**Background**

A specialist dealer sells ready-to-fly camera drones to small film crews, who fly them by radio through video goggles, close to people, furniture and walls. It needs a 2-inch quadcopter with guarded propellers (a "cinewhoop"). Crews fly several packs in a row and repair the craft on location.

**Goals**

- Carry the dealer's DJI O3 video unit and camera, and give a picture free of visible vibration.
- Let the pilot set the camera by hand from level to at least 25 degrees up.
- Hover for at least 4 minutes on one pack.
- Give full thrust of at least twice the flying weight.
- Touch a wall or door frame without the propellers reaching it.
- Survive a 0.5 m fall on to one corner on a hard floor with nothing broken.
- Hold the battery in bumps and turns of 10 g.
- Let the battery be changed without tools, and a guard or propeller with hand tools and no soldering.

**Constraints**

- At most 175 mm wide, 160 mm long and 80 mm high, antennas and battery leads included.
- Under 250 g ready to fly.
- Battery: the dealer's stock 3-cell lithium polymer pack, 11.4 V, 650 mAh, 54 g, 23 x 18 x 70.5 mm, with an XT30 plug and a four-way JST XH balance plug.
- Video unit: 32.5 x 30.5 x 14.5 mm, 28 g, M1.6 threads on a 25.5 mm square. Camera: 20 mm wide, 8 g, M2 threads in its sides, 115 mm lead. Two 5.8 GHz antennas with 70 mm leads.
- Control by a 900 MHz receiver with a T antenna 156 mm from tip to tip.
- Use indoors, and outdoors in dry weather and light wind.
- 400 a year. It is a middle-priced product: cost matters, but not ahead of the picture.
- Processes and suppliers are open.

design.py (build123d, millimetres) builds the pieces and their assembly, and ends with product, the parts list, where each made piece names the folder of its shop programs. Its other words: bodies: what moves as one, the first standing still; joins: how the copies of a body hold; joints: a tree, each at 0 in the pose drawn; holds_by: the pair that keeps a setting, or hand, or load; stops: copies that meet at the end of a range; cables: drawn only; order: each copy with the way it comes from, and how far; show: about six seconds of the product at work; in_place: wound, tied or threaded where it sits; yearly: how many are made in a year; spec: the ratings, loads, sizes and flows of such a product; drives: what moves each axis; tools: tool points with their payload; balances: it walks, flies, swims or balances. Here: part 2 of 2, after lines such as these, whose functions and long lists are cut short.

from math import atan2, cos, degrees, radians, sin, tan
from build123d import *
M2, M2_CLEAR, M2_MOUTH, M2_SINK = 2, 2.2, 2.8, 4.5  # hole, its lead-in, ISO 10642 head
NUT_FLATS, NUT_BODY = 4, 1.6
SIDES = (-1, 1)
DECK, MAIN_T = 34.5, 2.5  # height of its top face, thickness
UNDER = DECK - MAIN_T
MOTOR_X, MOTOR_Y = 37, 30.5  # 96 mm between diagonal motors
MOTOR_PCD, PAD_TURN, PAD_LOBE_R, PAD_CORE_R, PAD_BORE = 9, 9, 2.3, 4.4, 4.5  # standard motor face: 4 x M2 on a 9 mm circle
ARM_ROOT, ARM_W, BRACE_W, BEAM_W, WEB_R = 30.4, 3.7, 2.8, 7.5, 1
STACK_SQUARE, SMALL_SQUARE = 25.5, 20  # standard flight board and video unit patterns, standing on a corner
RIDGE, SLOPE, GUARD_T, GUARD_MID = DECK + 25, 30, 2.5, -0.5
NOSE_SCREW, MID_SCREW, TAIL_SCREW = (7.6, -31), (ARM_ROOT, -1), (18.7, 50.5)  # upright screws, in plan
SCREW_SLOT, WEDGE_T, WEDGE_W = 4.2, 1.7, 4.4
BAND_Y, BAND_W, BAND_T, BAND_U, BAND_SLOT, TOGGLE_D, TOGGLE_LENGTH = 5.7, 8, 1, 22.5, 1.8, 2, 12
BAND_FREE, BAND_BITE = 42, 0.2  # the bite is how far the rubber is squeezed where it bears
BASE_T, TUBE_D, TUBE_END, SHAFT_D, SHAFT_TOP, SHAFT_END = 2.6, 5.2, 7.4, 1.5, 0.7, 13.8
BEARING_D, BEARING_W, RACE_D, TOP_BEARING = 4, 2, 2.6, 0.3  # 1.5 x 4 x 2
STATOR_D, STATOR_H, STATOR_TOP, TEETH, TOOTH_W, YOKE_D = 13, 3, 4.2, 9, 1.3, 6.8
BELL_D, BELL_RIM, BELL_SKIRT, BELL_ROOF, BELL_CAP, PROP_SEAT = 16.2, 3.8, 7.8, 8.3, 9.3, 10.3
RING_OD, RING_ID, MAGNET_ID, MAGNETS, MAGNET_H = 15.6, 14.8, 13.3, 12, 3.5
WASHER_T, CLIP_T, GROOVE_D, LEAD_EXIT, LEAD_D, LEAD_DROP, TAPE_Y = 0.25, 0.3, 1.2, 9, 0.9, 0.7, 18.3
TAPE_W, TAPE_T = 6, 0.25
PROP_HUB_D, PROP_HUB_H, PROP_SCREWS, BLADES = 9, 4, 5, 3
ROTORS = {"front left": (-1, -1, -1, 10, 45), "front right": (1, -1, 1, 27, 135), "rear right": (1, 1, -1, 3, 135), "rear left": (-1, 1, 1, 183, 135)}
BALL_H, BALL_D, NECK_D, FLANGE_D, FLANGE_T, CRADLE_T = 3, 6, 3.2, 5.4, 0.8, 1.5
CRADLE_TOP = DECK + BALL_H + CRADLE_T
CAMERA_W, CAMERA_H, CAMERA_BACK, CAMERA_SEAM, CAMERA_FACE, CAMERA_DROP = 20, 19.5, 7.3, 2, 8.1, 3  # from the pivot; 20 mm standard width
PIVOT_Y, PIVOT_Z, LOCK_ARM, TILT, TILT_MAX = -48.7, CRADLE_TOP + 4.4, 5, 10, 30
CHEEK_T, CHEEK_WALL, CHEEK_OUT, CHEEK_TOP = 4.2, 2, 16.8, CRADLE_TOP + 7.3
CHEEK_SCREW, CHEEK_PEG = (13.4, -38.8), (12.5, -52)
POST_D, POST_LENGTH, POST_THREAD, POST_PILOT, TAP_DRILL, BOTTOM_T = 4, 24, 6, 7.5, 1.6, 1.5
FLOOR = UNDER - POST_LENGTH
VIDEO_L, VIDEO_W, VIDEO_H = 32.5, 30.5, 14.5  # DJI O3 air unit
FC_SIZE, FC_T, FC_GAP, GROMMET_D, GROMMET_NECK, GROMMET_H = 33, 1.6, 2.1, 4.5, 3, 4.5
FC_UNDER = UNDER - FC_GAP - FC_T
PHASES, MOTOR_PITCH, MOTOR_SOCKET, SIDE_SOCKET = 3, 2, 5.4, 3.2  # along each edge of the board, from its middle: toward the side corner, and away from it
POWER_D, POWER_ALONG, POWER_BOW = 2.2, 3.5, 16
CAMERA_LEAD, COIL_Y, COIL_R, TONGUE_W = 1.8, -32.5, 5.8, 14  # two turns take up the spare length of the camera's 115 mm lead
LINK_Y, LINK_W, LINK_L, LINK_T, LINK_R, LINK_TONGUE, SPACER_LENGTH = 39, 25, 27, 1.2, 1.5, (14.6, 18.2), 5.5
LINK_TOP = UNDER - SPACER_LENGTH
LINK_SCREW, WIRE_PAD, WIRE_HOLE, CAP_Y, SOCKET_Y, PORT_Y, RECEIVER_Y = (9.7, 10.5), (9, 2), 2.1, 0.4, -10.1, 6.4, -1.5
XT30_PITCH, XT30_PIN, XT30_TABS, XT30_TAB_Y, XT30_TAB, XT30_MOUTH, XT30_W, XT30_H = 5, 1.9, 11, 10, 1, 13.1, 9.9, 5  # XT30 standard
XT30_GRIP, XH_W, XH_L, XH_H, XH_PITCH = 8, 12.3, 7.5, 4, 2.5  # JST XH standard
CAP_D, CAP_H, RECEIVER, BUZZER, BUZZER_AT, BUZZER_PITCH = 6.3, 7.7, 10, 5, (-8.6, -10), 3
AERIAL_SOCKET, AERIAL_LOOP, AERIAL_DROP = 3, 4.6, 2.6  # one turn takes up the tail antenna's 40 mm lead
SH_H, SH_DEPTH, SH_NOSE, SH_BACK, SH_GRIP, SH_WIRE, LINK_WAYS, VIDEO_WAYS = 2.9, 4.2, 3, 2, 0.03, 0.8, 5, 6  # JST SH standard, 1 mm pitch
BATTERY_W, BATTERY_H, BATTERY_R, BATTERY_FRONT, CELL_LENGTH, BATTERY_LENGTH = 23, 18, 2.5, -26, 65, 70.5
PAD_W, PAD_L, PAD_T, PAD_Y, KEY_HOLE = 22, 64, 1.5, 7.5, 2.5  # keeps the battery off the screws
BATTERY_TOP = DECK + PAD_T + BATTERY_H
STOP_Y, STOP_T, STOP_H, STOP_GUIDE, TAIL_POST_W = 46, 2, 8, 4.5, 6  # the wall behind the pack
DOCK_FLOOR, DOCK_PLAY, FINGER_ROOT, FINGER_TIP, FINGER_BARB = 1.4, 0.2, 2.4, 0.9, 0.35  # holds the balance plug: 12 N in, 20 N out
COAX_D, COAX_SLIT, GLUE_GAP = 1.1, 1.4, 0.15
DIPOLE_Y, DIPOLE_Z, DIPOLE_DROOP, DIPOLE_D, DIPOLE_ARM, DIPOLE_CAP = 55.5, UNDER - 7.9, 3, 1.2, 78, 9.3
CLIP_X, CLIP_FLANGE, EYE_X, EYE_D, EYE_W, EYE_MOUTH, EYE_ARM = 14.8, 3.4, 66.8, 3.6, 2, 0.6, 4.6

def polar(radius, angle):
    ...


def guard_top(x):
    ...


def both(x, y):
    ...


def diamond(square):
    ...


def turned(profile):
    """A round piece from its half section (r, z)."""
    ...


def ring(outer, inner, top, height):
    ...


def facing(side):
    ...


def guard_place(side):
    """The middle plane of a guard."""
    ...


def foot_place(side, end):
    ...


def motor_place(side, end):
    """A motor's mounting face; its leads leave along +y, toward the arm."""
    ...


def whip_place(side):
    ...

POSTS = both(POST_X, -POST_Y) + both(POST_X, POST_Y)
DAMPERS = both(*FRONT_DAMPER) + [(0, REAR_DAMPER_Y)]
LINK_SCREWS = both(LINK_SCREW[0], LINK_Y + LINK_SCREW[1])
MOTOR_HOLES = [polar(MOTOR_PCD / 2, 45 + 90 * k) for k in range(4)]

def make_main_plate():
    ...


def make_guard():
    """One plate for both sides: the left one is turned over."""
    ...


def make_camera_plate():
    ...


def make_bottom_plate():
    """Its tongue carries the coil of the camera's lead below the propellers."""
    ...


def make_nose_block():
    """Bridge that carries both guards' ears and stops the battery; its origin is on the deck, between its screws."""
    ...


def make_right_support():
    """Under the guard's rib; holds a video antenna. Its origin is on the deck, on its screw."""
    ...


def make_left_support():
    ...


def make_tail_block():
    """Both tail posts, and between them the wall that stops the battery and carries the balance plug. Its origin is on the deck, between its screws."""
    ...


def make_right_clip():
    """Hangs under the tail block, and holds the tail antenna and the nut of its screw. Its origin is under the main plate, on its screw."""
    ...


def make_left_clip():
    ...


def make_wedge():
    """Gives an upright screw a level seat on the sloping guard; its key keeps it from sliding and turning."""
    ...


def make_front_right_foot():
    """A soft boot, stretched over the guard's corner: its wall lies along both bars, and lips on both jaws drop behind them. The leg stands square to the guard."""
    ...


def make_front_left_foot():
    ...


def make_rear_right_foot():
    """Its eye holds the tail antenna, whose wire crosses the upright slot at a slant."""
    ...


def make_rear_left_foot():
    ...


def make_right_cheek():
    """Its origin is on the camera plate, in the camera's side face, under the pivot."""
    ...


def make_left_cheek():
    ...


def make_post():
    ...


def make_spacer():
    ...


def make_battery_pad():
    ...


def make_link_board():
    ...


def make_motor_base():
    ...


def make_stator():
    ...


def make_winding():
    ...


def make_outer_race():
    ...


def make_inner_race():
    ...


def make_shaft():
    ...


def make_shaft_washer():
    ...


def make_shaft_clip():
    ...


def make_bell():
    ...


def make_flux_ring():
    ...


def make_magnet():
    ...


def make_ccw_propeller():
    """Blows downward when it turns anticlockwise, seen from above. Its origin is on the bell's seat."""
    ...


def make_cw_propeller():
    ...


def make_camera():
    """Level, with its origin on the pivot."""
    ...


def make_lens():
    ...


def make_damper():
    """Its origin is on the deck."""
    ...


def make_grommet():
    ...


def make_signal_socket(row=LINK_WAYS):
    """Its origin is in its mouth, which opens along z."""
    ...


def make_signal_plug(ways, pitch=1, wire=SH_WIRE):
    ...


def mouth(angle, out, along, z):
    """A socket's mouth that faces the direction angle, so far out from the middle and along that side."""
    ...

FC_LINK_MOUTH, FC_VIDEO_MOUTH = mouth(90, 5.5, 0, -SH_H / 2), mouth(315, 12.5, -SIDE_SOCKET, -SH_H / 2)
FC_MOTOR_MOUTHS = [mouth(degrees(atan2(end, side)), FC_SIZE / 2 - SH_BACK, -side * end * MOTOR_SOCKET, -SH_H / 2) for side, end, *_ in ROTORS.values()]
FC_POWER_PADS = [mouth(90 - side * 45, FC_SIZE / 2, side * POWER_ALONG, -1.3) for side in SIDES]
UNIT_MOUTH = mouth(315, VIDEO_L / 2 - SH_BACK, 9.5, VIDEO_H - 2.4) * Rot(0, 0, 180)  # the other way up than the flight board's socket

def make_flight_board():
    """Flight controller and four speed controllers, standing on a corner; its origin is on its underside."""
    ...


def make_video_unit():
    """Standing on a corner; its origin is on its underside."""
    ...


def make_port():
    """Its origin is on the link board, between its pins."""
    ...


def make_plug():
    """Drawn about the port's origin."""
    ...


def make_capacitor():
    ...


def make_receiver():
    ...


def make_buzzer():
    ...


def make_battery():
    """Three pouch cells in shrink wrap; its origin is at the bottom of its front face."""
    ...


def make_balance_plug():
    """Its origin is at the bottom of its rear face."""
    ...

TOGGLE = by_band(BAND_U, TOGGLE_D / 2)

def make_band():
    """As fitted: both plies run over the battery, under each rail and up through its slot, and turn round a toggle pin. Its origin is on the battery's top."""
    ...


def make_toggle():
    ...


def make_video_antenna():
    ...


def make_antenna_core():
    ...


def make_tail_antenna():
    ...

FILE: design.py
def make_tape(width, depth):
    """Wound round a bar and the leads that lie along it; its origin is on top of them."""
    with BuildPart() as tape:
        with BuildSketch(Plane.XZ):
            with Locations((0, -depth / 2)):
                RectangleRounded(width + 2 * TAPE_T, depth + 2 * TAPE_T, 0.3)
                Rectangle(width, depth, mode=Mode.SUBTRACT)
        extrude(amount=TAPE_W / 2, both=True)
    return tape.part


def make_receiver_tape():
    """Over the receiver and the turn of its antenna's lead; its origin is on the link board's underside."""
    inside, depth, flap = RECEIVER / 2 + 0.2, AERIAL_DROP + COAX_D / 2, 2
    with BuildPart() as tape:
        with BuildSketch(Plane.XZ):
            Rectangle(2 * (inside + flap), TAPE_T, align=(Align.CENTER, Align.MAX))
            Rectangle(2 * (inside + TAPE_T), depth + TAPE_T, align=(Align.CENTER, Align.MAX))
            Rectangle(2 * inside, depth, align=(Align.CENTER, Align.MAX), mode=Mode.SUBTRACT)
        extrude(amount=TAPE_W / 2, both=True)
    return tape.part


def make_button_screw(length):
    with BuildPart() as screw:
        add(turned([(0, -length), (0.75, -length), (1, 0.25 - length), (1, 0), (1.75, 0), (1.75, 0.6), (1.55, 1), (1.15, 1.3), (0, 1.3)]))
        with BuildSketch(Plane.XY.offset(1.3)):
            RegularPolygon(1.3 / 2, 6, major_radius=False)
        extrude(amount=-0.9, mode=Mode.SUBTRACT)
    return screw.part


def make_cap_screw(d, length, head, key):
    with BuildPart() as screw:
        add(turned([(0, -length), (0.38 * d, -length), (d / 2, 0.12 * d - length), (d / 2, 0), (head / 2, 0), (head / 2, 0.9 * d), (head / 2 - 0.15, d), (0, d)]))
        with BuildSketch(Plane.XY.offset(d)):
            RegularPolygon(key / 2, 6, major_radius=False)
        extrude(amount=-0.55 * d, mode=Mode.SUBTRACT)
    return screw.part


def make_sunk_screw(length):
    with BuildPart() as screw:
        add(turned([(0, -length), (0.8, -length), (M2 / 2, 0.2 - length), (M2 / 2, (M2 - M2_SINK) / 2), (M2_SINK / 2, 0), (0, 0)]))
        with BuildSketch():
            RegularPolygon(1.3 / 2, 6, major_radius=False)
        extrude(amount=-0.8, mode=Mode.SUBTRACT)
    return screw.part


def make_lock_nut():
    height, collar = NUT_BODY, 0.6
    with BuildPart() as nut:
        with BuildSketch():
            RegularPolygon(NUT_FLATS / 2, 6, major_radius=False)
        extrude(amount=height)
        add(turned([(0, 0), (2, 0), (2.35, 0.3), (2.35, height - 0.3), (2, height), (0, height)]), mode=Mode.INTERSECT)
        add(turned([(0, height), (1.9, height), (1.6, height + collar), (0, height + collar)]))
        Hole(M2 / 2)
    return nut.part


def make_insert():
    return ring(3, M2, 0, 3)


# Places
FLIP = Rot(180, 0, 0)
MOTORS = [motor_place(side, end) for side, end, *_ in ROTORS.values()]
SPINNERS = [Pos(side * MOTOR_X, end * MOTOR_Y, UNDER) * Rot(0, 0, blade) for side, end, _, blade, _ in ROTORS.values()]
CAMERA = Pos(0, PIVOT_Y, PIVOT_Z) * Rot(-TILT, 0, 0)
PORT = Pos(0, LINK_Y + PORT_Y, LINK_TOP)
PLUG_END = LINK_Y + PORT_Y + XT30_MOUTH + XT30_GRIP
LINK_MOUTH = Pos(0, LINK_Y + SOCKET_Y, LINK_TOP - LINK_T) * mouth(270, 2.6, 0, -SH_H / 2)
LINK_PLUGS = [LINK_MOUTH, Pos(0, 0, FC_UNDER) * FC_LINK_MOUTH]
VIDEO_PLUGS = [Pos(0, 0, FC_UNDER) * FC_VIDEO_MOUTH, Pos(0, 0, FLOOR) * UNIT_MOUTH]
MOTOR_PLUGS = [Pos(0, 0, FC_UNDER) * place for place in FC_MOTOR_MOUTHS]
BALANCE_PLUG = Pos(0, STOP_Y + STOP_T + XH_L, DECK + DOCK_FLOOR)
COIL_H = 3 * CAMERA_LEAD
GUARD_SCREWS = [(side, side * x, y, guard_top(x)) for x, y in (NOSE_SCREW, MID_SCREW, TAIL_SCREW) for side in SIDES]


def on_arm(side, end, y):
    """On an arm's middle line, y from the cross beam; its own y runs toward the motor."""
    run = Vector(side * (MOTOR_X - ARM_ROOT), end * MOTOR_Y)
    return Plane(Vector(side * ARM_ROOT, 0, DECK) + run * (y / MOTOR_Y), y_dir=run, x_dir=run.cross(Vector(0, 0, 1))).location


if __name__ == "__main__":
    guard, wedge, post, spacer, toggle = make_guard(), make_wedge(), make_post(), make_spacer(), make_toggle()
    base, stator, winding, outer_race, inner_race = make_motor_base(), make_stator(), make_winding(), make_outer_race(), make_inner_race()
    shaft, washer, shaft_clip, bell, flux_ring, magnet = make_shaft(), make_shaft_washer(), make_shaft_clip(), make_bell(), make_flux_ring(), make_magnet()
    cw, ccw, damper, grommet, tape = make_cw_propeller(), make_ccw_propeller(), make_damper(), make_grommet(), make_tape(ARM_W, MAIN_T + 2 * LEAD_DROP)
    whip, core, insert, lock_nut = make_video_antenna(), make_antenna_core(), make_insert(), make_lock_nut()
    button = {length: make_button_screw(length) for length in (4, 6, 12, 15, 25, 28)}
    sunk = {length: make_sunk_screw(length) for length in (6, 10, 12)}
    link_plug, video_plug, motor_plug = make_signal_plug(LINK_WAYS), make_signal_plug(VIDEO_WAYS), make_signal_plug(PHASES, MOTOR_PITCH, LEAD_D)
    motor_screw, prop_screw, video_screw = make_cap_screw(M2, 5, 3.8, 1.5), make_cap_screw(M2, 6, 3.8, 1.5), make_cap_screw(1.6, 4, 3, 1.5)
    bearing_tops = (-TOP_BEARING, BEARING_W - TUBE_END)
    assembly = Compound(children=[
        Pos(0, 0, DECK) * make_main_plate(),  # Main plate-1
        guard_place(-1) * Rot(0, 180, 0) * guard,  # Guard-1
        guard_place(1) * guard,  # Guard-2
        Pos(0, 0, CRADLE_TOP) * make_camera_plate(),  # Camera plate-1
        Pos(0, 0, FLOOR) * make_bottom_plate(),  # Bottom plate-1
        Pos(0, NOSE_SCREW[1], DECK) * make_nose_block(),  # Nose block-1
        Pos(-MID_SCREW[0], MID_SCREW[1], DECK) * make_left_support(),  # Left support-1
        Pos(*MID_SCREW, DECK) * make_right_support(),  # Right support-1
        Pos(0, TAIL_SCREW[1], DECK) * make_tail_block(),  # Tail block-1
        Pos(-TAIL_SCREW[0], TAIL_SCREW[1], UNDER) * make_left_clip(),  # Left clip-1
        Pos(*TAIL_SCREW, UNDER) * make_right_clip(),  # Right clip-1
        *[Pos(x, y, z) * facing(side) * wedge for side, x, y, z in GUARD_SCREWS],  # Wedge
        foot_place(-1, -1) * make_front_left_foot(),  # Front left foot-1
        foot_place(1, -1) * make_front_right_foot(),  # Front right foot-1
        foot_place(-1, 1) * make_rear_left_foot(),  # Rear left foot-1
        foot_place(1, 1) * make_rear_right_foot(),  # Rear right foot-1
        Pos(-CAMERA_W / 2, PIVOT_Y, CRADLE_TOP) * make_left_cheek(),  # Left cheek-1
        Pos(CAMERA_W / 2, PIVOT_Y, CRADLE_TOP) * make_right_cheek(),  # Right cheek-1
        *[Pos(x, y, FLOOR) * post for x, y in POSTS],  # Post
        *[Pos(x, y, LINK_TOP) * spacer for x, y in LINK_SCREWS],  # Spacer
        Pos(0, BAND_Y, BATTERY_TOP) * make_band(),  # Band-1
        *[Pos(x, BAND_Y + TOGGLE_LENGTH / 2, BATTERY_TOP + z) * Rot(90, 0, 0) * toggle for x, z in both(*TOGGLE)],  # Toggle
        Pos(0, PAD_Y, DECK) * make_battery_pad(),  # Battery pad-1
        Pos(0, LINK_Y, LINK_TOP - LINK_T) * make_link_board(),  # Link board-1
        *[place * base for place in MOTORS],  # Motor base
        *[place * stator for place in MOTORS],  # Stator
        *[place * winding for place in MOTORS],  # Winding
        *[place * Pos(0, 0, z) * outer_race for place in MOTORS for z in bearing_tops],  # Outer race
        *[place * Pos(0, 0, z) * inner_race for place in SPINNERS for z in bearing_tops],  # Inner race
        *[place * shaft for place in SPINNERS],  # Shaft
        *[place * washer for place in SPINNERS],  # Shaft washer
        *[place * shaft_clip for place in SPINNERS],  # Shaft clip
        *[place * bell for place in SPINNERS],  # Bell
        *[place * flux_ring for place in SPINNERS],  # Flux ring
        *[place * Rot(0, 0, k * 360 / MAGNETS) * magnet for place in SPINNERS for k in range(MAGNETS)],  # Magnet
        *[place * Pos(0, 0, -PROP_SEAT) * cw for place in SPINNERS[0::2]],  # CW propeller
        *[place * Pos(0, 0, -PROP_SEAT) * ccw for place in SPINNERS[1::2]],  # CCW propeller
        CAMERA * make_camera(),  # Camera-1
        CAMERA * make_lens(),  # Lens-1
        *[Pos(x, y, DECK) * damper for x, y in DAMPERS],  # Damper
        Pos(0, 0, FC_UNDER) * make_flight_board(),  # Flight board-1
        *[Pos(x, y, UNDER) * grommet for x, y in diamond(STACK_SQUARE)],  # Grommet
        Pos(0, 0, FLOOR) * make_video_unit(),  # Video unit-1
        PORT * make_port(),  # Power port-1
        Pos(0, LINK_Y + CAP_Y, LINK_TOP) * make_capacitor(),  # Capacitor-1
        Pos(0, LINK_Y + RECEIVER_Y, LINK_TOP - LINK_T) * make_receiver(),  # Receiver-1
        Pos(BUZZER_AT[0], LINK_Y + BUZZER_AT[1], LINK_TOP - LINK_T) * make_buzzer(),  # Buzzer-1
        LINK_MOUTH * make_signal_socket(),  # Signal socket-1
        *[place * link_plug for place in LINK_PLUGS],  # Link plug
        *[place * video_plug for place in VIDEO_PLUGS],  # Video plug
        *[place * motor_plug for place in MOTOR_PLUGS],  # Motor plug
        Pos(0, BATTERY_FRONT, DECK + PAD_T) * make_battery(),  # Battery-1
        PORT * make_plug(),  # Battery plug-1
        BALANCE_PLUG * make_balance_plug(),  # Balance plug-1
        *[whip_place(side) * whip for side in SIDES],  # Video antenna
        *[whip_place(side) * core for side in SIDES],  # Antenna core
        Pos(0, DIPOLE_Y, DIPOLE_Z) * make_tail_antenna(),  # Tail antenna-1
        *[on_arm(side, end, TAPE_Y) * tape for side, end, *_ in ROTORS.values()],  # Lead tape
        Pos(0, COIL_Y, FLOOR + COIL_H) * make_tape(TONGUE_W, BOTTOM_T + COIL_H),  # Coil tape-1
        Pos(0, LINK_Y + RECEIVER_Y - 2, LINK_TOP - LINK_T) * make_receiver_tape(),  # Receiver tape-1
        *[place * Pos(*polar(MOTOR_PCD / 2, rotor[4] + turn), MAIN_T) * motor_screw for place, rotor in zip(MOTORS, ROTORS.values()) for turn in (0, 180)],  # Motor screw
        *[place * Pos(side * PROP_SCREWS / 2, 0, -PROP_SEAT - PROP_HUB_H) * FLIP * prop_screw for place in SPINNERS for side in SIDES],  # Propeller screw
        *[Pos(x, y, z + WEDGE_T) * button[28] for _, x, y, z in GUARD_SCREWS[0:2]],  # Nose screw
        *[Pos(x, y, z + WEDGE_T) * button[15] for _, x, y, z in GUARD_SCREWS[2:4]],  # Rib screw
        *[Pos(x, y, z + WEDGE_T) * button[25] for _, x, y, z in GUARD_SCREWS[4:6]],  # Tail screw
        *[Pos(x, y, UNDER) * FLIP * lock_nut for _, x, y, _ in GUARD_SCREWS[:4]],  # Lock nut
        *[Pos(x, y, UNDER - CLIP_FLANGE) * FLIP * lock_nut for _, x, y, _ in GUARD_SCREWS[4:]],  # Lock nut
        *[Pos(x, y, DECK) * sunk[6] for x, y in POSTS],  # Post screw
        *[Pos(x, y, FLOOR - BOTTOM_T) * FLIP * button[6] for x, y in POSTS],  # Bottom screw
        *[Pos(x, y, DECK) * sunk[10] for x, y in diamond(STACK_SQUARE)],  # Stack screw
        *[Pos(x, y, UNDER - GROMMET_H) * FLIP * lock_nut for x, y in diamond(STACK_SQUARE)],  # Lock nut
        *[Pos(x, y, DECK) * sunk[12] for x, y in LINK_SCREWS],  # Link screw
        *[Pos(x, y, LINK_TOP - LINK_T) * FLIP * lock_nut for x, y in LINK_SCREWS],  # Lock nut
        *[Pos(x, y, FLOOR - BOTTOM_T) * FLIP * video_screw for x, y in diamond(STACK_SQUARE)],  # Video screw
        *[Pos(x, y, CRADLE_TOP + FLANGE_T) * button[12] for x, y in DAMPERS],  # Damper screw
        *[Pos(x, y, UNDER - FLANGE_T) * FLIP * lock_nut for x, y in DAMPERS],  # Lock nut
        *[Pos(x, y, CRADLE_TOP) * FLIP * insert for x, y in both(*CHEEK_SCREW)],  # Insert
        *[Pos(x, y, CRADLE_TOP - CRADLE_T) * FLIP * button[4] for x, y in both(*CHEEK_SCREW)],  # Cheek screw
        *[CAMERA * Pos(side * (CAMERA_W / 2 + CHEEK_WALL), y, 0) * Rot(0, side * 90, 0) * button[4] for side in SIDES for y in (0, LOCK_ARM)],  # Camera screw
    ])


def copies(name, *numbers):
    return [f"{name}-{n}" for n in numbers]


def of_motor(k, *names):
    """The copies of these pieces in the k-th motor."""
    each = {"Outer race": 2, "Inner race": 2, "Magnet": MAGNETS, "Motor screw": 2, "Propeller screw": 2}
    return [f"{name}-{k * each.get(name, 1) + n + 1}" for name in names for n in range(each.get(name, 1))]


def propeller_of(k):
    return f"{('CW', 'CCW')[k % 2]} propeller-{k // 2 + 1}"


def off_guard(side):
    """Square to a guard's top face."""
    return [side * sin(radians(SLOPE)), 0, cos(radians(SLOPE))]


def made(name, material, finish, **more):
    return {name: {"folder": name.lower().replace(" ", "_"), "material": material, "finish": finish, **more}}


def thread(d, pitch, start, end, male=False):
    return {"male": male, "d": d, "pitch": pitch, "from": list(start), "to": list(end)}


def button_screw(length, extra=""):
    return {"bought": f"button head socket screw M2x{length}{extra}", "material": "steel", "finish": "blackened steel", "threads": [thread(M2, 0.4, (0, 0, 0), (0, 0, -length), True)]}


def motor_part(material, finish, grams, **more):
    return {"bought": "brushless outrunner motor 1303, 5000 rpm/V, 8 A", "material": material, "finish": finish, "grams": grams, **more}


def cable(d, colour, *points):
    """Points are (place, direction), with the body's name first where it is not the frame."""
    return {"d": d, "finish": {"black": "black rubber", "red": "#d8322a plastic"}[colour], "through": [["frame", *map(list, p)] if len(p) == 2 else [p[0], *map(list, p[1:])] for p in points]}


def behind(plug, x, out=0):
    return (plug * Pos(x, 0, SH_BACK + out)).position


def into(plug, x):
    """The last two points of a wire: the back of a plug, and its contact."""
    return [(behind(plug, x, out), -Plane(plug).z_dir) for out in (0, -SH_BACK - SH_NOSE)]


def arc(centre, radius, angles, rise=0):
    """Points on a turn about an upright axis; it climbs by rise in a whole turn."""
    way = 1 if angles[-1] > angles[0] else -1
    return [(Vector(centre) + (*polar(radius, a), rise * abs(a - angles[0]) / 360), polar(1, a + way * 90) + (0,)) for a in angles]


def sided(side, points):
    return [((side * x, y, z), (side * dx, dy, dz)) for (x, y, z), (dx, dy, dz) in points]


def motor_lead(plug, side, end, k):
    """Along the underside of the arm, then inward to the k-th way of its plug."""
    across, way = side * end * (1 - k) * 0.95, side * end * (k - 1) * MOTOR_PITCH
    start = motor_place(side, end) * Pos(-across, LEAD_EXIT, -LEAD_DROP)
    along = Vector(-side * (MOTOR_X - ARM_ROOT), -end * MOTOR_Y).normalized()
    return cable(LEAD_D, "black", (start.position, Plane(start).y_dir), ((on_arm(side, end, TAPE_Y - 3.5) * Pos(across, 0, -MAIN_T - LEAD_DROP)).position, along),
                 ((side * 27.5, end * (8.4 + 1.2 * k), UNDER - 2.5), (-side, 0, -0.4)), ((side * (21 - 1.4 * k), end * (8.4 + 1.3 * k), FC_UNDER - SH_H / 2), (-side, 0, 0)), *into(plug, way))


def signal_wire(colour, plugs, xs, *between):
    """From the contact in one plug to the contact in the other."""
    leave = [(at, -way) for at, way in reversed(into(plugs[0], xs[0]))]
    return cable(SH_WIRE, colour, *leave, *between, *into(plugs[1], xs[1]))


def video_wire(k, colour):
    """The k-th of four half loops, one inside the other, from way k + 1 of the flight board's plug down to the same way of the video unit's."""
    xs = [(VIDEO_WAYS - 1) / 2 - k] * 2
    top, bottom = (behind(plug, x, out + SH_WIRE * k) for plug, x, out in zip(VIDEO_PLUGS, xs, (4.6, 3.7)))
    return signal_wire(colour, VIDEO_PLUGS, xs, ((top + bottom) / 2, (bottom - top).normalized()))


def supply_lead(side, pad, colour):
    """A free bow round the rear post, which leaves the flight board to float on its grommets."""
    start, (x, y), z = Pos(0, 0, FC_UNDER) * pad, WIRE_PAD, LINK_TOP + POWER_D / 2
    return cable(POWER_D, colour, (start.position, Plane(start).z_dir), *sided(side, [((POWER_BOW, 27, z), AFT), ((x + 0.7, LINK_Y + y - 0.7, z), (-1, 1, 0))]))


def camera_lead():
    """Down from the camera with slack for its tilt, twice round on the bottom plate's tongue, and into the video unit."""
    outlet = (CAMERA * Pos(0, CAMERA_BACK + 1.2, 1.5 - CAMERA_DROP - CAMERA_H / 2)).position
    coil = arc((0, COIL_Y, FLOOR + CAMERA_LEAD / 2), COIL_R, [*range(180, -541, -90), -565], CAMERA_LEAD)
    return cable(CAMERA_LEAD, "black", ("camera", outlet, (0, -0.17, -1)), ((-3.8, -44, FLOOR + 9), (-0.4, 0, -1)), *coil, ((-0.5, -21.4, FLOOR + COIL_H), (0.5, 0.87, 0)))


def whip_lead(side):
    """Behind the cross beam, then once round on top of the video unit: the spare lets the unit be plugged before it is lifted in."""
    z = VIDEO_TOP + COAX_D / 2
    way = [((22, 3.2, DECK + 0.6), AFT), ((22, 6.6, UNDER - 0.5), DOWN), ((21.6, 5.4, VIDEO_TOP + 5), (-0.2, -0.3, -1)), ((16.5, 3.8, z), (-1, -0.1, 0)),
           *arc((8.5, -1.8, z), 5.1, (90, 180, 270, 360), 1.5), ((8, 6, z + 0.8), (-1, 0, -0.2)), ((5, 6, z + 0.2), (-1, 0, 0))]
    return cable(COAX_D, "black", (whip_place(side).position, -Plane(whip_place(side)).z_dir), *sided(side, way))


def dipole_lead():
    """Once round under the receiver, where tape holds it, and aft to the feed point."""
    socket, z = LINK_Y + RECEIVER_Y + AERIAL_SOCKET, LINK_TOP - LINK_T - AERIAL_DROP
    return cable(COAX_D, "black", ((-1, socket, z), (-1, -0.2, 0)), *arc((0, socket - AERIAL_LOOP, z), AERIAL_LOOP, (180, 270, 360)), ((0, DIPOLE_Y - 1.8, DIPOLE_Z - 0.8), AFT))


CARBON, PRINTED, PATCH = "#2e3032 plastic", "#232426 plastic", ", with threadlock patch"
FIXED, TURNING = ("Motor base", "Stator", "Winding", "Outer race"), ("Inner race", "Shaft", "Shaft washer", "Shaft clip", "Bell", "Flux ring", "Magnet")
FEET = ["Front left foot", "Front right foot", "Rear left foot", "Rear right foot"]
FITTINGS = ["Nose block", "Left support", "Right support", "Tail block", "Left clip", "Right clip", "Wedge", "Left cheek", "Right cheek"]
UP, DOWN, AFT, AHEAD = [0, 0, 1], [0, 0, -1], [0, 1, 0], [0, -1, 0]
PACK_END, PLUG_Z, VIDEO_TOP = BATTERY_FRONT + BATTERY_LENGTH, LINK_TOP + XT30_H / 2, FLOOR + VIDEO_H

product = {
    "name": "2-inch cinewhoop FPV quadcopter",
    "yearly": 400,
    "pieces": {
        **{k: v for name in ("Main plate", "Guard") for k, v in made(name, "FR4", CARBON).items()},
        **{k: v for name in ("Camera plate", "Bottom plate") for k, v in made(name, "phenolic laminate", CARBON).items()},
        **{k: v for name in FITTINGS for k, v in made(name, "PA12", PRINTED).items()},
        **{k: v for name in FEET for k, v in made(name, "TPU", PRINTED).items()},
        **made("Post", "aluminium 7075-T6", "black anodised aluminium", threads=[thread(M2, 0.4, (0, 0, z), (0, 0, z + way * POST_THREAD)) for z, way in ((0, 1), (POST_LENGTH, -1))]),
        **made("Spacer", "aluminium 7075-T6", "black anodised aluminium"),
        **made("Battery pad", "rubber EPDM", "black rubber"),
        **made("Link board", "FR4", "black plastic"),
        "Motor base": motor_part("aluminium", "black paint", 0.6, threads=[thread(M2, 0.4, (x, y, 0), (x, y, -BASE_T)) for x, y in MOTOR_HOLES]),
        "Stator": motor_part("steel", "#4a5140 paint", 1.4),
        "Winding": motor_part("copper", "copper", 1.2),
        "Outer race": motor_part("steel", "steel", 0.09),
        "Inner race": motor_part("steel", "steel", 0.05),
        "Shaft": motor_part("steel", "chrome", 0.2),
        "Shaft washer": motor_part("brass", "brass", 0.01),
        "Shaft clip": motor_part("steel", "steel", 0.01),
        "Bell": motor_part("aluminium", "#e0322c paint", 0.7, threads=[thread(M2, 0.4, (x, 0, -PROP_SEAT), (x, 0, -BELL_ROOF)) for x, _ in both(PROP_SCREWS / 2, 0)]),
        "Flux ring": motor_part("steel", "#cfc8b8 paint", 0.5),
        "Magnet": motor_part("steel", "#cfc8b8 paint", 0.06),
        "CW propeller": {"bought": "three-blade propeller 2 x 2.3 inch, clockwise, 1.5 mm bore", "material": "PC", "finish": "clear", "grams": 0.8},
        "CCW propeller": {"bought": "three-blade propeller 2 x 2.3 inch, anticlockwise, 1.5 mm bore", "material": "PC", "finish": "clear", "grams": 0.8},
        "Camera": {"bought": "DJI O3 camera module", "finish": "#2a2a2c plastic", "grams": 7.8,
                   "threads": [thread(M2, 0.4, (side * CAMERA_W / 2, y, 0), (side * (CAMERA_W / 2 - 3), y, 0)) for side in SIDES for y in (0, LOCK_ARM)]},
        "Lens": {"bought": "DJI O3 camera module", "material": "glass", "finish": "#27302a paint", "grams": 0.5},
        "Damper": {"bought": "silicone damping ball M2", "material": "silicone", "finish": "black rubber"},
        "Flight board": {"bought": "all-in-one flight controller with four 35 A speed controllers, each with a current limit that can be set, and motor sockets, 2 to 6 cells, 25.5 mm", "finish": "black plastic", "grams": 8},
        "Grommet": {"bought": "silicone grommet M2 for flight boards", "material": "silicone", "finish": "black rubber"},
        "Video unit": {"bought": "DJI O3 air unit, 7.4 to 26.4 V", "material": "aluminium", "finish": "#26272a paint", "grams": 28,
                       "threads": [thread(1.6, 0.35, (x, y, 0), (x, y, 3.5)) for x, y in diamond(STACK_SQUARE)]},
        "Power port": {"bought": "XT30PW-M board connector, 30 A peak", "finish": "#e8b020 plastic", "grams": 1.3},
        "Capacitor": {"bought": "low-ESR capacitor 220 uF 25 V", "finish": "aluminium", "grams": 0.4},
        "Receiver": {"bought": "900 MHz nano receiver module, 5 V", "finish": "black plastic", "grams": 0.6},
        "Buzzer": {"bought": "miniature active buzzer 5 V, 30 mA", "finish": "black plastic", "grams": 0.2},
        "Signal socket": {"bought": "JST SH socket SM05B-SRSS-TB", "finish": "white plastic", "grams": 0.1},
        "Link plug": {"bought": "JST SH plug, 5 ways, on its harness", "finish": "white plastic", "grams": 0.1},
        "Video plug": {"bought": "JST SH plug, 6 ways, on its harness, which is cut to length", "finish": "black plastic", "grams": 0.1},
        "Motor plug": {"bought": "keyed plug on the motor's leads, 3 ways, 2 mm pitch, 6.5 A", "finish": "black plastic", "grams": 0.1},
        "Battery": {"bought": "lithium polymer battery, 3 cells, 11.4 V, 650 mAh, 80 C", "finish": "#f1f0ec plastic", "grams": 54},
        "Battery plug": {"bought": "XT30U-F plug on the battery lead", "finish": "#e8b020 plastic", "grams": 1},
        "Balance plug": {"bought": "JST XH plug, 4 ways, on the balance lead", "finish": "white plastic", "grams": 0.3},
        "Band": {"bought": f"endless rubber band, {BAND_FREE} mm flat length, 9 x 0.6 mm", "material": "rubber EPDM", "finish": "black rubber"},
        "Toggle": {"bought": f"ISO2338 {TOGGLE_D}x{TOGGLE_LENGTH}", "finish": "blackened steel"},
        "Video antenna": {"bought": "5.8 GHz sleeve dipole antenna with 70 mm U.FL lead", "finish": "black plastic", "grams": 0.8},
        "Antenna core": {"bought": "5.8 GHz sleeve dipole antenna with 70 mm U.FL lead", "finish": "white plastic", "grams": 0.02},
        "Tail antenna": {"bought": "900 MHz T dipole antenna with 40 mm U.FL lead", "finish": "black plastic", "grams": 2},
        "Lead tape": {"bought": "cloth tape, 6 mm", "material": "fabric", "finish": "#1c1c1c paint"},
        "Coil tape": {"bought": "cloth tape, 6 mm, 50 long", "material": "fabric", "finish": "#1c1c1c paint"},
        "Receiver tape": {"bought": "cloth tape, 6 mm, 20 long", "material": "fabric", "finish": "#1c1c1c paint"},
        "Motor screw": {"bought": "ISO4762 M2x5", "finish": "blackened steel"},  # set with threadlock
        "Propeller screw": {"bought": "ISO4762 M2x6", "finish": "blackened steel"},  # set dry, since threadlock cracks polycarbonate
        "Video screw": {"bought": "ISO4762 M1.6x4", "finish": "blackened steel"},  # set with threadlock
        "Post screw": {"bought": "ISO10642 M2x6", "finish": "blackened steel"},  # set with threadlock
        "Stack screw": {"bought": "ISO10642 M2x10", "finish": "blackened steel"},
        "Link screw": {"bought": "ISO10642 M2x12", "finish": "blackened steel"},
        "Nose screw": button_screw(28), "Rib screw": button_screw(15), "Tail screw": button_screw(25), "Damper screw": button_screw(12),
        "Bottom screw": button_screw(6, PATCH), "Cheek screw": button_screw(4, PATCH), "Camera screw": button_screw(4, PATCH),

        "Lock nut": {"bought": "ISO10511 M2", "finish": "blackened steel"},
        "Insert": {"bought": "INSERT M2x3"},
    },
    # The camera plate floats on its dampers and the flight board on its grommets; both count as frame
    "bodies": {
        "frame": ["Main plate-1"],
        "camera": ["Camera-1", "Lens-1", *copies("Camera screw", 1, 2, 3, 4)],
        **{f"{name} rotor": [*of_motor(k, *TURNING, "Propeller screw"), propeller_of(k)] for k, name in enumerate(ROTORS)},
    },
    "joins": [
        *([f"{foot}-1", f"Guard-{k % 2 + 1}", "snap"] for k, foot in enumerate(FEET)),
        *([f"{foot}-1", "Tail antenna-1", "snap"] for foot in ("Left clip", "Right clip", *FEET[2:])),
        ["Video antenna-1", "Left support-1", "glue"], ["Video antenna-2", "Right support-1", "glue"],
        ["Insert-1", "Left cheek-1", "press"], ["Insert-2", "Right cheek-1", "press"],  # knurled and sunk in hot
        ["Battery pad-1", "Main plate-1", "glue"],
        *([tape, "Main plate-1", "glue"] for tape in copies("Lead tape", 1, 2, 3, 4)),
        ["Coil tape-1", "Bottom plate-1", "glue"], ["Receiver tape-1", "Link board-1", "glue"],
        *([toggle, "Band-1", "glue"] for toggle in copies("Toggle", 1, 2)),
        ["Lock nut-5", "Left clip-1", "press"], ["Lock nut-6", "Right clip-1", "press"],
        ["Balance plug-1", "Tail block-1", "snap"],
        *([part, "Link board-1", "solder"] for part in ("Power port-1", "Capacitor-1", "Receiver-1", "Buzzer-1", "Signal socket-1")),
        # Plugs are held by their own spring contacts and come out by hand
        ["Link plug-1", "Signal socket-1", "press"], ["Link plug-2", "Flight board-1", "press"],
        ["Video plug-1", "Flight board-1", "press"], ["Video plug-2", "Video unit-1", "press"],
        ["Battery plug-1", "Power port-1", "press"],
        *([plug, "Flight board-1", "press"] for plug in copies("Motor plug", 1, 2, 3, 4)),
    ],
    "joints": [
        *({"name": name, "type": "hinge", "on": "frame", "moves": f"{name} rotor", "at": [side * MOTOR_X, end * MOTOR_Y, UNDER - STATOR_TOP], "axis": UP}
          for name, (side, end, *_) in ROTORS.items()),
        {"name": "camera tilt", "type": "hinge", "on": "frame", "moves": "camera", "at": [0, PIVOT_Y, PIVOT_Z], "axis": [-1, 0, 0], "range": [-TILT, TILT_MAX - TILT],
         "holds_by": ["Camera screw-3", "Right cheek-1"]},
    ],
    "stops": [{"joint": "camera tilt", "at": at, "between": ["Camera screw-4", "Right cheek-1"]} for at in (-TILT, TILT_MAX - TILT)],
    # 1.9 mN m an ampere: 4 A rated, 6 A at the speed controller's limit; 55,500 rpm without load at 11.1 V.
    # Worked out from handbook coefficients: a rotor hovers at 31,000 rpm on 3.8 mN m, and gives 1 N at 46,000 rpm on 8.2 mN m.
    "drives": [{"joint": name, "by": of_motor(k, "Stator", "Bell"), "rated": 0.008, "peak": 0.011, "speed": 55500 * 6, "brake": False} for k, name in enumerate(ROTORS)],
    "tools": [{"on": "Camera plate-1", "at": [0, PIVOT_Y, PIVOT_Z], "payload_kg": 0.008}],
    "balances": True,
    # Battery rail, 11.4 V, 7.5 A in hover, 20 A at full throttle, 26 A at most, with each speed controller limited to 6 A:
    # battery, XT30 port, link board with its capacitor, two 18 AWG wires, flight board.
    # Motors, 6 A at most each, which is 4.9 A rms in a lead: one of the flight board's four 35 A speed controllers, by three 26 AWG leads and a plug.
    # They brake electrically and have no encoder.
    # 9 V, 2 A, from the flight board: the video unit, by its harness; the unit feeds the camera by the coaxial bundle and both upright antennas.
    # That harness has the O3's standard order at both ends: 1 supply, 2 ground, 3 and 4 serial lines; 5 and 6 are empty.
    # 5 V, 2 A, from the flight board's switching converter: the receiver with the tail antenna, 0.1 A, and the buzzer, 0.03 A.
    # This rail, its ground, two serial lines and the buzzer's line run in the five-wire harness.
    # At the link board its ways are 1 ground, 2 5 V, 3 buzzer, 4 and 5 the receiver's TX and RX; at the flight board they count from the other end.
    # The inertial sensor is on the flight board. There is no stop button: the transmitter disarms, a lost signal cuts the motors, and the XT30 plug breaks the supply.
    # The battery rail has no fuse and no cut-off, as is usual on such craft: the flight board measures the pack and warns by buzzer and goggles when it runs low.
    "cables": [
        *(motor_lead(plug, side, end, k) for plug, (side, end, *_) in zip(MOTOR_PLUGS, ROTORS.values()) for k in range(PHASES)),
        cable(POWER_D, "black", ((-7.2, PACK_END, BATTERY_TOP - 3.5), AFT), ((-9.2, 62, DECK + 10), (0.1, 1, -0.2)), ((-3.2, 73.5, PLUG_Z + 4), (0.8, 0, -0.6)), ((XT30_PITCH / 2, PLUG_END, PLUG_Z), AHEAD)),
        cable(POWER_D, "red", ((-3.4, PACK_END, BATTERY_TOP - 6), AFT), ((-12, PLUG_END, PLUG_Z + 9.5), AFT), ((-7.25, PLUG_END + 6.7, PLUG_Z + 4.75), (1, 0, -1)), ((-XT30_PITCH / 2, PLUG_END, PLUG_Z), AHEAD)),
        *(cable(1.2, colour, ((4.2 + 1.5 * k, PACK_END, BATTERY_TOP - 2.6), (-0.3, 1, 0.1)), ((-0.4 + 1.5 * k, 57.5 - 0.2 * k, BATTERY_TOP - 2.4), (-0.3, 1, -0.4)), ((-1.6 + 1.9 * k, 63, DECK + 9), (-0.2 + 0.06 * k, 0, -1)),
                ((BALANCE_PLUG * Pos(XH_PITCH * (k - 1.5), 0, XH_H / 2)).position, AHEAD)) for k, colour in enumerate(("black", "black", "black", "red"))),
        *(supply_lead(side, pad, colour) for side, pad, colour in zip(SIDES, FC_POWER_PADS, ("red", "black"))),
        *(signal_wire("black", LINK_PLUGS, (x, -x), ((x + 2, 17, VIDEO_TOP + 0.7), AHEAD)) for x in (-2, -1, 0, 1, 2)),
        *(video_wire(k, colour) for k, colour in enumerate(("red", "black", "black", "black"))),
        camera_lead(),
        *(whip_lead(side) for side in SIDES),
        dipole_lead(),
    ],
    "order": [
        {"put": ["Main plate-1"]},
        *(step for k in range(4) for step in ({"put": of_motor(k, *FIXED, *TURNING), "from": DOWN, "travel": 20}, {"put": of_motor(k, "Motor screw"), "from": UP, "travel": 10})),
        {"group": "flight board", "steps": [
            {"put": ["Flight board-1"]},
            {"put": copies("Grommet", 1, 2, 3, 4), "from": UP, "travel": 10},
            {"put": ["Link plug-2"], "from": AFT, "travel": 5},
            {"put": ["Video plug-1"], "from": list(Plane(FC_VIDEO_MOUTH).z_dir), "travel": 6}]},
        {"group": "link board", "steps": [
            {"put": ["Link board-1"]},
            {"put": ["Signal socket-1", "Buzzer-1"], "from": DOWN, "travel": 10},
            {"put": ["Capacitor-1", "Power port-1"], "from": UP, "travel": 10},
            {"put": ["Receiver-1"], "from": DOWN, "travel": 10},
            {"put": ["Link plug-1"], "from": AHEAD, "travel": 5}]},
        {"put": copies("Link screw", 1, 2), "from": UP, "travel": 15},
        {"put": copies("Spacer", 1, 2), "from": DOWN, "travel": 15},
        # The two supply leads are soldered on the bench, and both boards go in as one wired set
        {"put": ["@flight board", "@link board"], "from": DOWN, "travel": 30},
        {"put": copies("Lock nut", 11, 12), "from": DOWN, "travel": 10},
        {"put": copies("Stack screw", 1, 2, 3, 4), "from": UP, "travel": 15},
        {"put": copies("Lock nut", 7, 8, 9, 10), "from": DOWN, "travel": 10},
        *({"put": [f"Motor plug-{k + 1}"], "from": list(Plane(plug).z_dir), "travel": 5} for k, plug in enumerate(MOTOR_PLUGS)),
        {"put": copies("Lead tape", 1, 2, 3, 4), "in_place": "wound"},
        {"put": copies("Post", 1, 2, 3, 4), "from": DOWN, "travel": 20},
        {"put": copies("Post screw", 1, 2, 3, 4), "from": UP, "travel": 10},
        *({"group": f"{hand.lower()} cheek", "steps": [{"put": [f"{hand} cheek-1"]}, {"put": [f"Insert-{k + 1}"], "from": DOWN, "travel": 6}]} for k, hand in enumerate(("Left", "Right"))),
        {"group": "camera mount", "steps": [
            {"put": ["Camera plate-1"]},
            {"put": ["@left cheek"], "from": UP, "travel": 10},
            {"put": ["@right cheek"], "from": UP, "travel": 10},
            {"put": copies("Cheek screw", 1, 2), "from": DOWN, "travel": 10},
            {"put": ["Camera-1", "Lens-1"], "from": AHEAD, "travel": 25},
            {"put": copies("Camera screw", 1, 2), "from": [-1, 0, 0], "travel": 12},
            {"put": copies("Camera screw", 3, 4), "from": [1, 0, 0], "travel": 12}]},
        {"put": copies("Damper", 1, 2, 3), "from": UP, "travel": 10},
        {"put": ["@camera mount"], "from": UP, "travel": 20},
        {"put": copies("Damper screw", 1, 2, 3), "from": UP, "travel": 15},
        {"put": copies("Lock nut", 13, 14, 15), "from": DOWN, "travel": 6},
        {"put": ["Battery pad-1"], "from": UP, "travel": 10},
        {"put": ["Nose block-1", "Left support-1", "Right support-1", "Tail block-1"], "from": UP, "travel": 25},
        # One side after the other: the guard drops on the three blocks' keys, and each screw gets its nut before the next wedge goes on
        *(step for k, (side, hand) in enumerate(zip(SIDES, ("Left", "Right"))) for step in (
            {"group": f"{hand.lower()} guard", "steps": [
                {"put": [f"Guard-{k + 1}"]},
                *({"put": [f"{FEET[k + 1 + end]}-1"], "from": [side * 0.79, end * 0.41, -0.46], "travel": 14} for end in SIDES)]},
            {"group": f"{hand.lower()} clip", "steps": [{"put": [f"{hand} clip-1"]}, {"put": [f"Lock nut-{k + 5}"], "from": DOWN, "travel": 6}]},
            {"put": [f"@{hand.lower()} guard"], "from": off_guard(side), "travel": 30},
            *(step for n, name, nut in ((k + 1, "Nose", f"Lock nut-{k + 1}"), (k + 3, "Rib", f"Lock nut-{k + 3}"), (k + 5, "Tail", f"@{hand.lower()} clip")) for step in (
                {"put": [f"Wedge-{n}"], "from": off_guard(side), "travel": 10},
                {"put": [f"{name} screw-{k + 1}"], "from": UP, "travel": 35},
                {"put": [nut], "from": DOWN, "travel": 10})))),
        *({"put": [f"Video antenna-{k + 1}", f"Antenna core-{k + 1}"], "from": list(Plane(whip_place(side)).z_dir), "travel": 15} for k, side in enumerate(SIDES)),
        {"put": ["Tail antenna-1"], "from": AFT, "travel": 15},
        {"put": ["Receiver tape-1"], "from": DOWN, "travel": 10},
        # The leads of the camera and its antennas are plugged while the video unit is in the hand; their spare length is coiled once it is in
        {"group": "video", "steps": [{"put": ["Bottom plate-1"]}, {"put": ["Video unit-1"], "from": UP, "travel": 10}, {"put": copies("Video screw", 1, 2, 3, 4), "from": DOWN, "travel": 10}]},
        {"put": ["@video"], "from": DOWN, "travel": 25},
        {"put": copies("Bottom screw", 1, 2, 3, 4), "from": DOWN, "travel": 10},
        {"put": ["Video plug-2"], "from": list(Plane(UNIT_MOUTH).z_dir), "travel": 7},
        {"put": ["Coil tape-1"], "in_place": "wound"},
        *(step for k in range(4) for step in ({"put": [propeller_of(k)], "from": DOWN, "travel": 12}, {"put": of_motor(k, "Propeller screw"), "from": DOWN, "travel": 10})),
        {"put": ["Battery-1"], "from": UP, "travel": 25},
        {"put": ["Band-1"], "in_place": "threaded"},
        {"put": copies("Toggle", 1, 2), "from": AFT, "travel": 14},
        {"put": ["Balance plug-1"], "from": AFT, "travel": 15},
        {"put": ["Battery plug-1"], "from": AFT, "travel": 15},
    ],
    "show": [
        {"move": {"camera tilt": TILT_MAX - TILT}, "seconds": 0.8},
        {"move": {"camera tilt": 0}, "seconds": 0.7},
        {"move": {name: spin * 360 for name, (_, _, spin, *_) in ROTORS.items()}, "seconds": 1.2},
        {"move": {name: spin * 3600 for name, (_, _, spin, *_) in ROTORS.items()}, "seconds": 3.3, "steady": True},
    ],
    "spec": {"grams": 183, "volts": 11.4, "loads": [
        *({"on": f"Motor base-{k + 1}", "newtons": 1.1, "way": UP} for k in range(4)),  # full thrust
        {"on": "Battery-1", "newtons": 20, "way": DOWN},  # the whole craft landing at 10 g
        *({"on": "Battery-1", "newtons": 5.3, "way": way} for way in (UP, AFT)),  # the pack alone at 10 g
        {"on": "Power port-1", "newtons": 25, "way": AHEAD}]},  # plugging in
}
